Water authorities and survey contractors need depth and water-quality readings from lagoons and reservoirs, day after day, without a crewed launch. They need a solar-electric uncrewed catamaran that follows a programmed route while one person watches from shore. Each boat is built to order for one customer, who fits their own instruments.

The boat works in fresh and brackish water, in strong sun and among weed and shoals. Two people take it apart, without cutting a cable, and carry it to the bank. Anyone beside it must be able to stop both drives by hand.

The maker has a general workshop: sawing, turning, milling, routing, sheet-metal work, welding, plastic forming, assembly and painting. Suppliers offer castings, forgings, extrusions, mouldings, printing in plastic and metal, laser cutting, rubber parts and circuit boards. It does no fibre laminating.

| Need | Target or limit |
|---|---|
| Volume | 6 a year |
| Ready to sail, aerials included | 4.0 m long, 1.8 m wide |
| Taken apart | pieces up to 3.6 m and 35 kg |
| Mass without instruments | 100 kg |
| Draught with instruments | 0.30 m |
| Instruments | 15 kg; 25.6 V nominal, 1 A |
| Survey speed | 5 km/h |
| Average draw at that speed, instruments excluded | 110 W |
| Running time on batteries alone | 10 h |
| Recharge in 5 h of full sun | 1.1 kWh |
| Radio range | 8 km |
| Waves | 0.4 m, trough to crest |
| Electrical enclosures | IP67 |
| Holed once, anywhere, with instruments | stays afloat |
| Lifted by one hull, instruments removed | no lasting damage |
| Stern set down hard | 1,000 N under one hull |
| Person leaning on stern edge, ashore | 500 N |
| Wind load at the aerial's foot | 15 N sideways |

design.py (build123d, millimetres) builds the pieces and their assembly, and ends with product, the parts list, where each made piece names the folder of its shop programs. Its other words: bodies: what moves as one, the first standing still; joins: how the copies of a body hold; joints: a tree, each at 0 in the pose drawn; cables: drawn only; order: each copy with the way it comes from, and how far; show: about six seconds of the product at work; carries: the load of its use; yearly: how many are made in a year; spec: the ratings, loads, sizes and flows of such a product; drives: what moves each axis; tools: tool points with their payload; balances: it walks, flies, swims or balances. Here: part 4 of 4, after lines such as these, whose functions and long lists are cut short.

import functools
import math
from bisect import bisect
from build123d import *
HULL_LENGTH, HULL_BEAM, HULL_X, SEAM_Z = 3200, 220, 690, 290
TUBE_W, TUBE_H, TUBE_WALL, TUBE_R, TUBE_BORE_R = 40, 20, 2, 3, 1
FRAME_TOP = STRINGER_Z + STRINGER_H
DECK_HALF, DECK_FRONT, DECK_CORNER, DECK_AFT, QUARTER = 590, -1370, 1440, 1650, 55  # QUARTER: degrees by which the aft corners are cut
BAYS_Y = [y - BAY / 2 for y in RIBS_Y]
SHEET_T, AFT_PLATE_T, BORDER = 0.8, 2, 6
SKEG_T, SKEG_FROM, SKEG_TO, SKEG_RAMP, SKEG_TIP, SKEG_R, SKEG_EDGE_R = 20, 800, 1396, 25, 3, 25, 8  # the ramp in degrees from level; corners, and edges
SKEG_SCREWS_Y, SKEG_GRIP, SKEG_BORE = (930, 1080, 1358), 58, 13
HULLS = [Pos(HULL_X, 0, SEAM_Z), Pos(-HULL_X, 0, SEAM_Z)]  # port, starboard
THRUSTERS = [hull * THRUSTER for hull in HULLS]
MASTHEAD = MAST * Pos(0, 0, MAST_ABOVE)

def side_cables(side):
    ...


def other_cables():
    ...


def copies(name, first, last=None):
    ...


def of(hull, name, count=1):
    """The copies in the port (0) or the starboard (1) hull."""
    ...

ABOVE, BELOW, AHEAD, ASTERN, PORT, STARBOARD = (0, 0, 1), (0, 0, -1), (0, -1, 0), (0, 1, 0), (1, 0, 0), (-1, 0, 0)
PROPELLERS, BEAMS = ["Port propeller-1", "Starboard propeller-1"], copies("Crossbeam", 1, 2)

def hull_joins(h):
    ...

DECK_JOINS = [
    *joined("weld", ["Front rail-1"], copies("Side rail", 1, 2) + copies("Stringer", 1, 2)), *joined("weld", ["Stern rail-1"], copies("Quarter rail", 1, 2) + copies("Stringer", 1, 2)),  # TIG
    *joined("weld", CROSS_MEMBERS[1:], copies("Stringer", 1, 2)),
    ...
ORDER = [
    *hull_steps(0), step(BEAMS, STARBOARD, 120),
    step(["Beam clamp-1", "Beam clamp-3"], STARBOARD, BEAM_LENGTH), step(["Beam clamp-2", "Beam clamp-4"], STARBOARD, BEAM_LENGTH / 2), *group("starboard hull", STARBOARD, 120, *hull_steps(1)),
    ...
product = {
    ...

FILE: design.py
    "bodies": {"boat": ["Hull shell-1"], **{f"{side} rotor": of(h, "Rotor") + of(h, "Rotor base") + of(h, "Shaft") + of(h, "Collar") + of(h, "Set screw") + of(h, "Propeller screw", 2) + [PROPELLERS[h]]
                                          for h, side in enumerate(("port", "starboard"))}},
    "joins": hull_joins(0) + hull_joins(1) + [["Sounder-1", "Hull shell-1", "glue"]] + DECK_JOINS,
    "joints": [{"name": f"{side} propeller", "type": "hinge", "on": "boat", "moves": f"{side} rotor", "at": list(THRUSTERS[h].position), "axis": AHEAD} for h, side in enumerate(("port", "starboard"))],
    # Direct drive: 150 rpm a volt is 0.064 N m an ampere, so 4.7 A rated and 8 A peak. Each propeller pushes about 40 N at the rated torque and 60 N at the peak;
    # cruising at 1.5 m/s takes 2,200 rpm and 0.15 N m.
    "drives": [{"joint": f"{side} propeller", "by": of(h, "Stator") + of(h, "Rotor"), "rated": 0.3, "peak": 0.5, "speed": 18000, "brake": False} for h, side in enumerate(("port", "starboard"))],
    "tools": [{"on": "Deck sheet-3", "at": [0, BAYS_Y[2], FRAME_TOP + SHEET_T], "payload_kg": 15}],  # survey instruments, bolted to the four rivet nuts round this point
    "balances": True,  # it swims; ashore it stands on its keels and skegs, and is lifted and towed by its crossbeams
    # Solar, 35 V 5.7 A a side: two panels in series, by twin 2.5 mm2 down the back of the aft pylon to that hull's socket and charger. Ashore a 35 V supply plugs into the same socket.
    # Battery, 25.6 V 30 Ah a side: three packs (2.5 mm2 leads) and the charger (8 A) meet on the power board, each on an XT30 behind a 15 A fuse.
    # Bus, 25.6 V 10 A: one 15 A main fuse, then the isolator in the hatch, by twin 2.5 mm2 on an XT60, which no pack's plug fits.
    # Motor, 25.6 V 8 A peak: bus, 10 A fuse, 16 A relay, shunt, two 9 A pins a pole, then one cable of 2 x 1.5 mm2 and a throttle pair to the motor controller, and 3 x 1.5 mm2 to the windings. No brake, no encoder.
    # Precharge, 0.6 A for a moment: from behind that hull's isolator and 10 A fuse, through a 0.1 A PTC, a small relay and 47 ohm. On a short the PTC trips by 0.3 A, or 4.2 W in the 7 W resistor.
    # Trunk, 25.6 V, fused at 2 A, slow, 12 x 0.34 mm2, from each power board to the control board: supply, two returns, the coils' supply, a driver's line for each relay, throttle, motor current,
    # controller voltage, the battery bay's leak probe, the probes of bow and stern together, and the sounder.
    # The helm reads each hull's bank ahead of the diodes, and turns home on the lower one.
    # Logic, 5 V 2 A: the control board joins both trunks through diodes and feeds computer, radio, compass and satellite antenna, each by its own cable and socket.
    # Payload, 25.6 V, fused at 1.5 A, quick-acting, with a serial line to the computer, at the socket in the box's starboard wall.
    # Stop: each of the button's two contacts feeds one hull's coils from that hull's own bus. So the button cuts both drives and leaves computer and radio alive, and an isolator leaves its drive dead.
    # The helm precharges for 1 s at most, and closes the motor's relay only if the controller then stands within 3 V of the bank; else it leaves both relays open and reports a short.
    # When either contact opens it drops all relays and zeroes the throttles, and it reports a controller that stays live as a welded relay.
    # Aerial: coaxial from the radio through the box's socket and up the mast to the whip's base; the core feeds the whip, and the screen the disc.
    # Hulls, solar deck, box and mast part at sealed plugs. Each inner lead ends in a keyed plug, which passes every hole on its way; here it runs on to the board or the case
    "cables": side_cables(1) + side_cables(-1) + other_cables(),
    "order": ORDER,
    "show": [
        {"move": {"port propeller": -1080, "starboard propeller": 1080}, "seconds": 2, "steady": True},
        {"move": {"port propeller": -360, "starboard propeller": 1800}, "seconds": 1.5, "steady": True},
        {"move": {"port propeller": -1080, "starboard propeller": 2520}, "seconds": 1.5, "steady": True},
        {"move": {"port propeller": -720, "starboard propeller": 2160}, "seconds": 1, "steady": True},
    ],
    "carries": [{"on": ["Deck sheet-3"], "newtons": 150}],  # the instruments, on the bare strip
    "spec": {"size": [None, 2 * HULL_X + HULL_BEAM, None], "grams": 92000, "volts": 25.6, "watts": 110, "run_hours": 10, "ip": 67,
             "loads": [*[{"on": nozzle, "newtons": 60, "way": AHEAD} for nozzle in copies("Nozzle", 1, 2)],  # full thrust
                       *[{"on": skeg, "newtons": 1000, "way": ABOVE, "at": [hull.position.X, SKEG_SCREWS_Y[1] + SKEG_R, 0]} for skeg, hull in zip(copies("Skeg", 1, 2), HULLS)],  # set down hard on a ramp
                       {"on": "Stern rail-1", "newtons": 500, "way": BELOW, "at": [0, DECK_AFT - TUBE_W / 2, FRAME_TOP]},  # somebody leans on the overhang, ashore
                       {"on": "Mast-1", "newtons": 15, "way": PORT, "at": list(MASTHEAD.position)}]},  # a gale on the mast
}
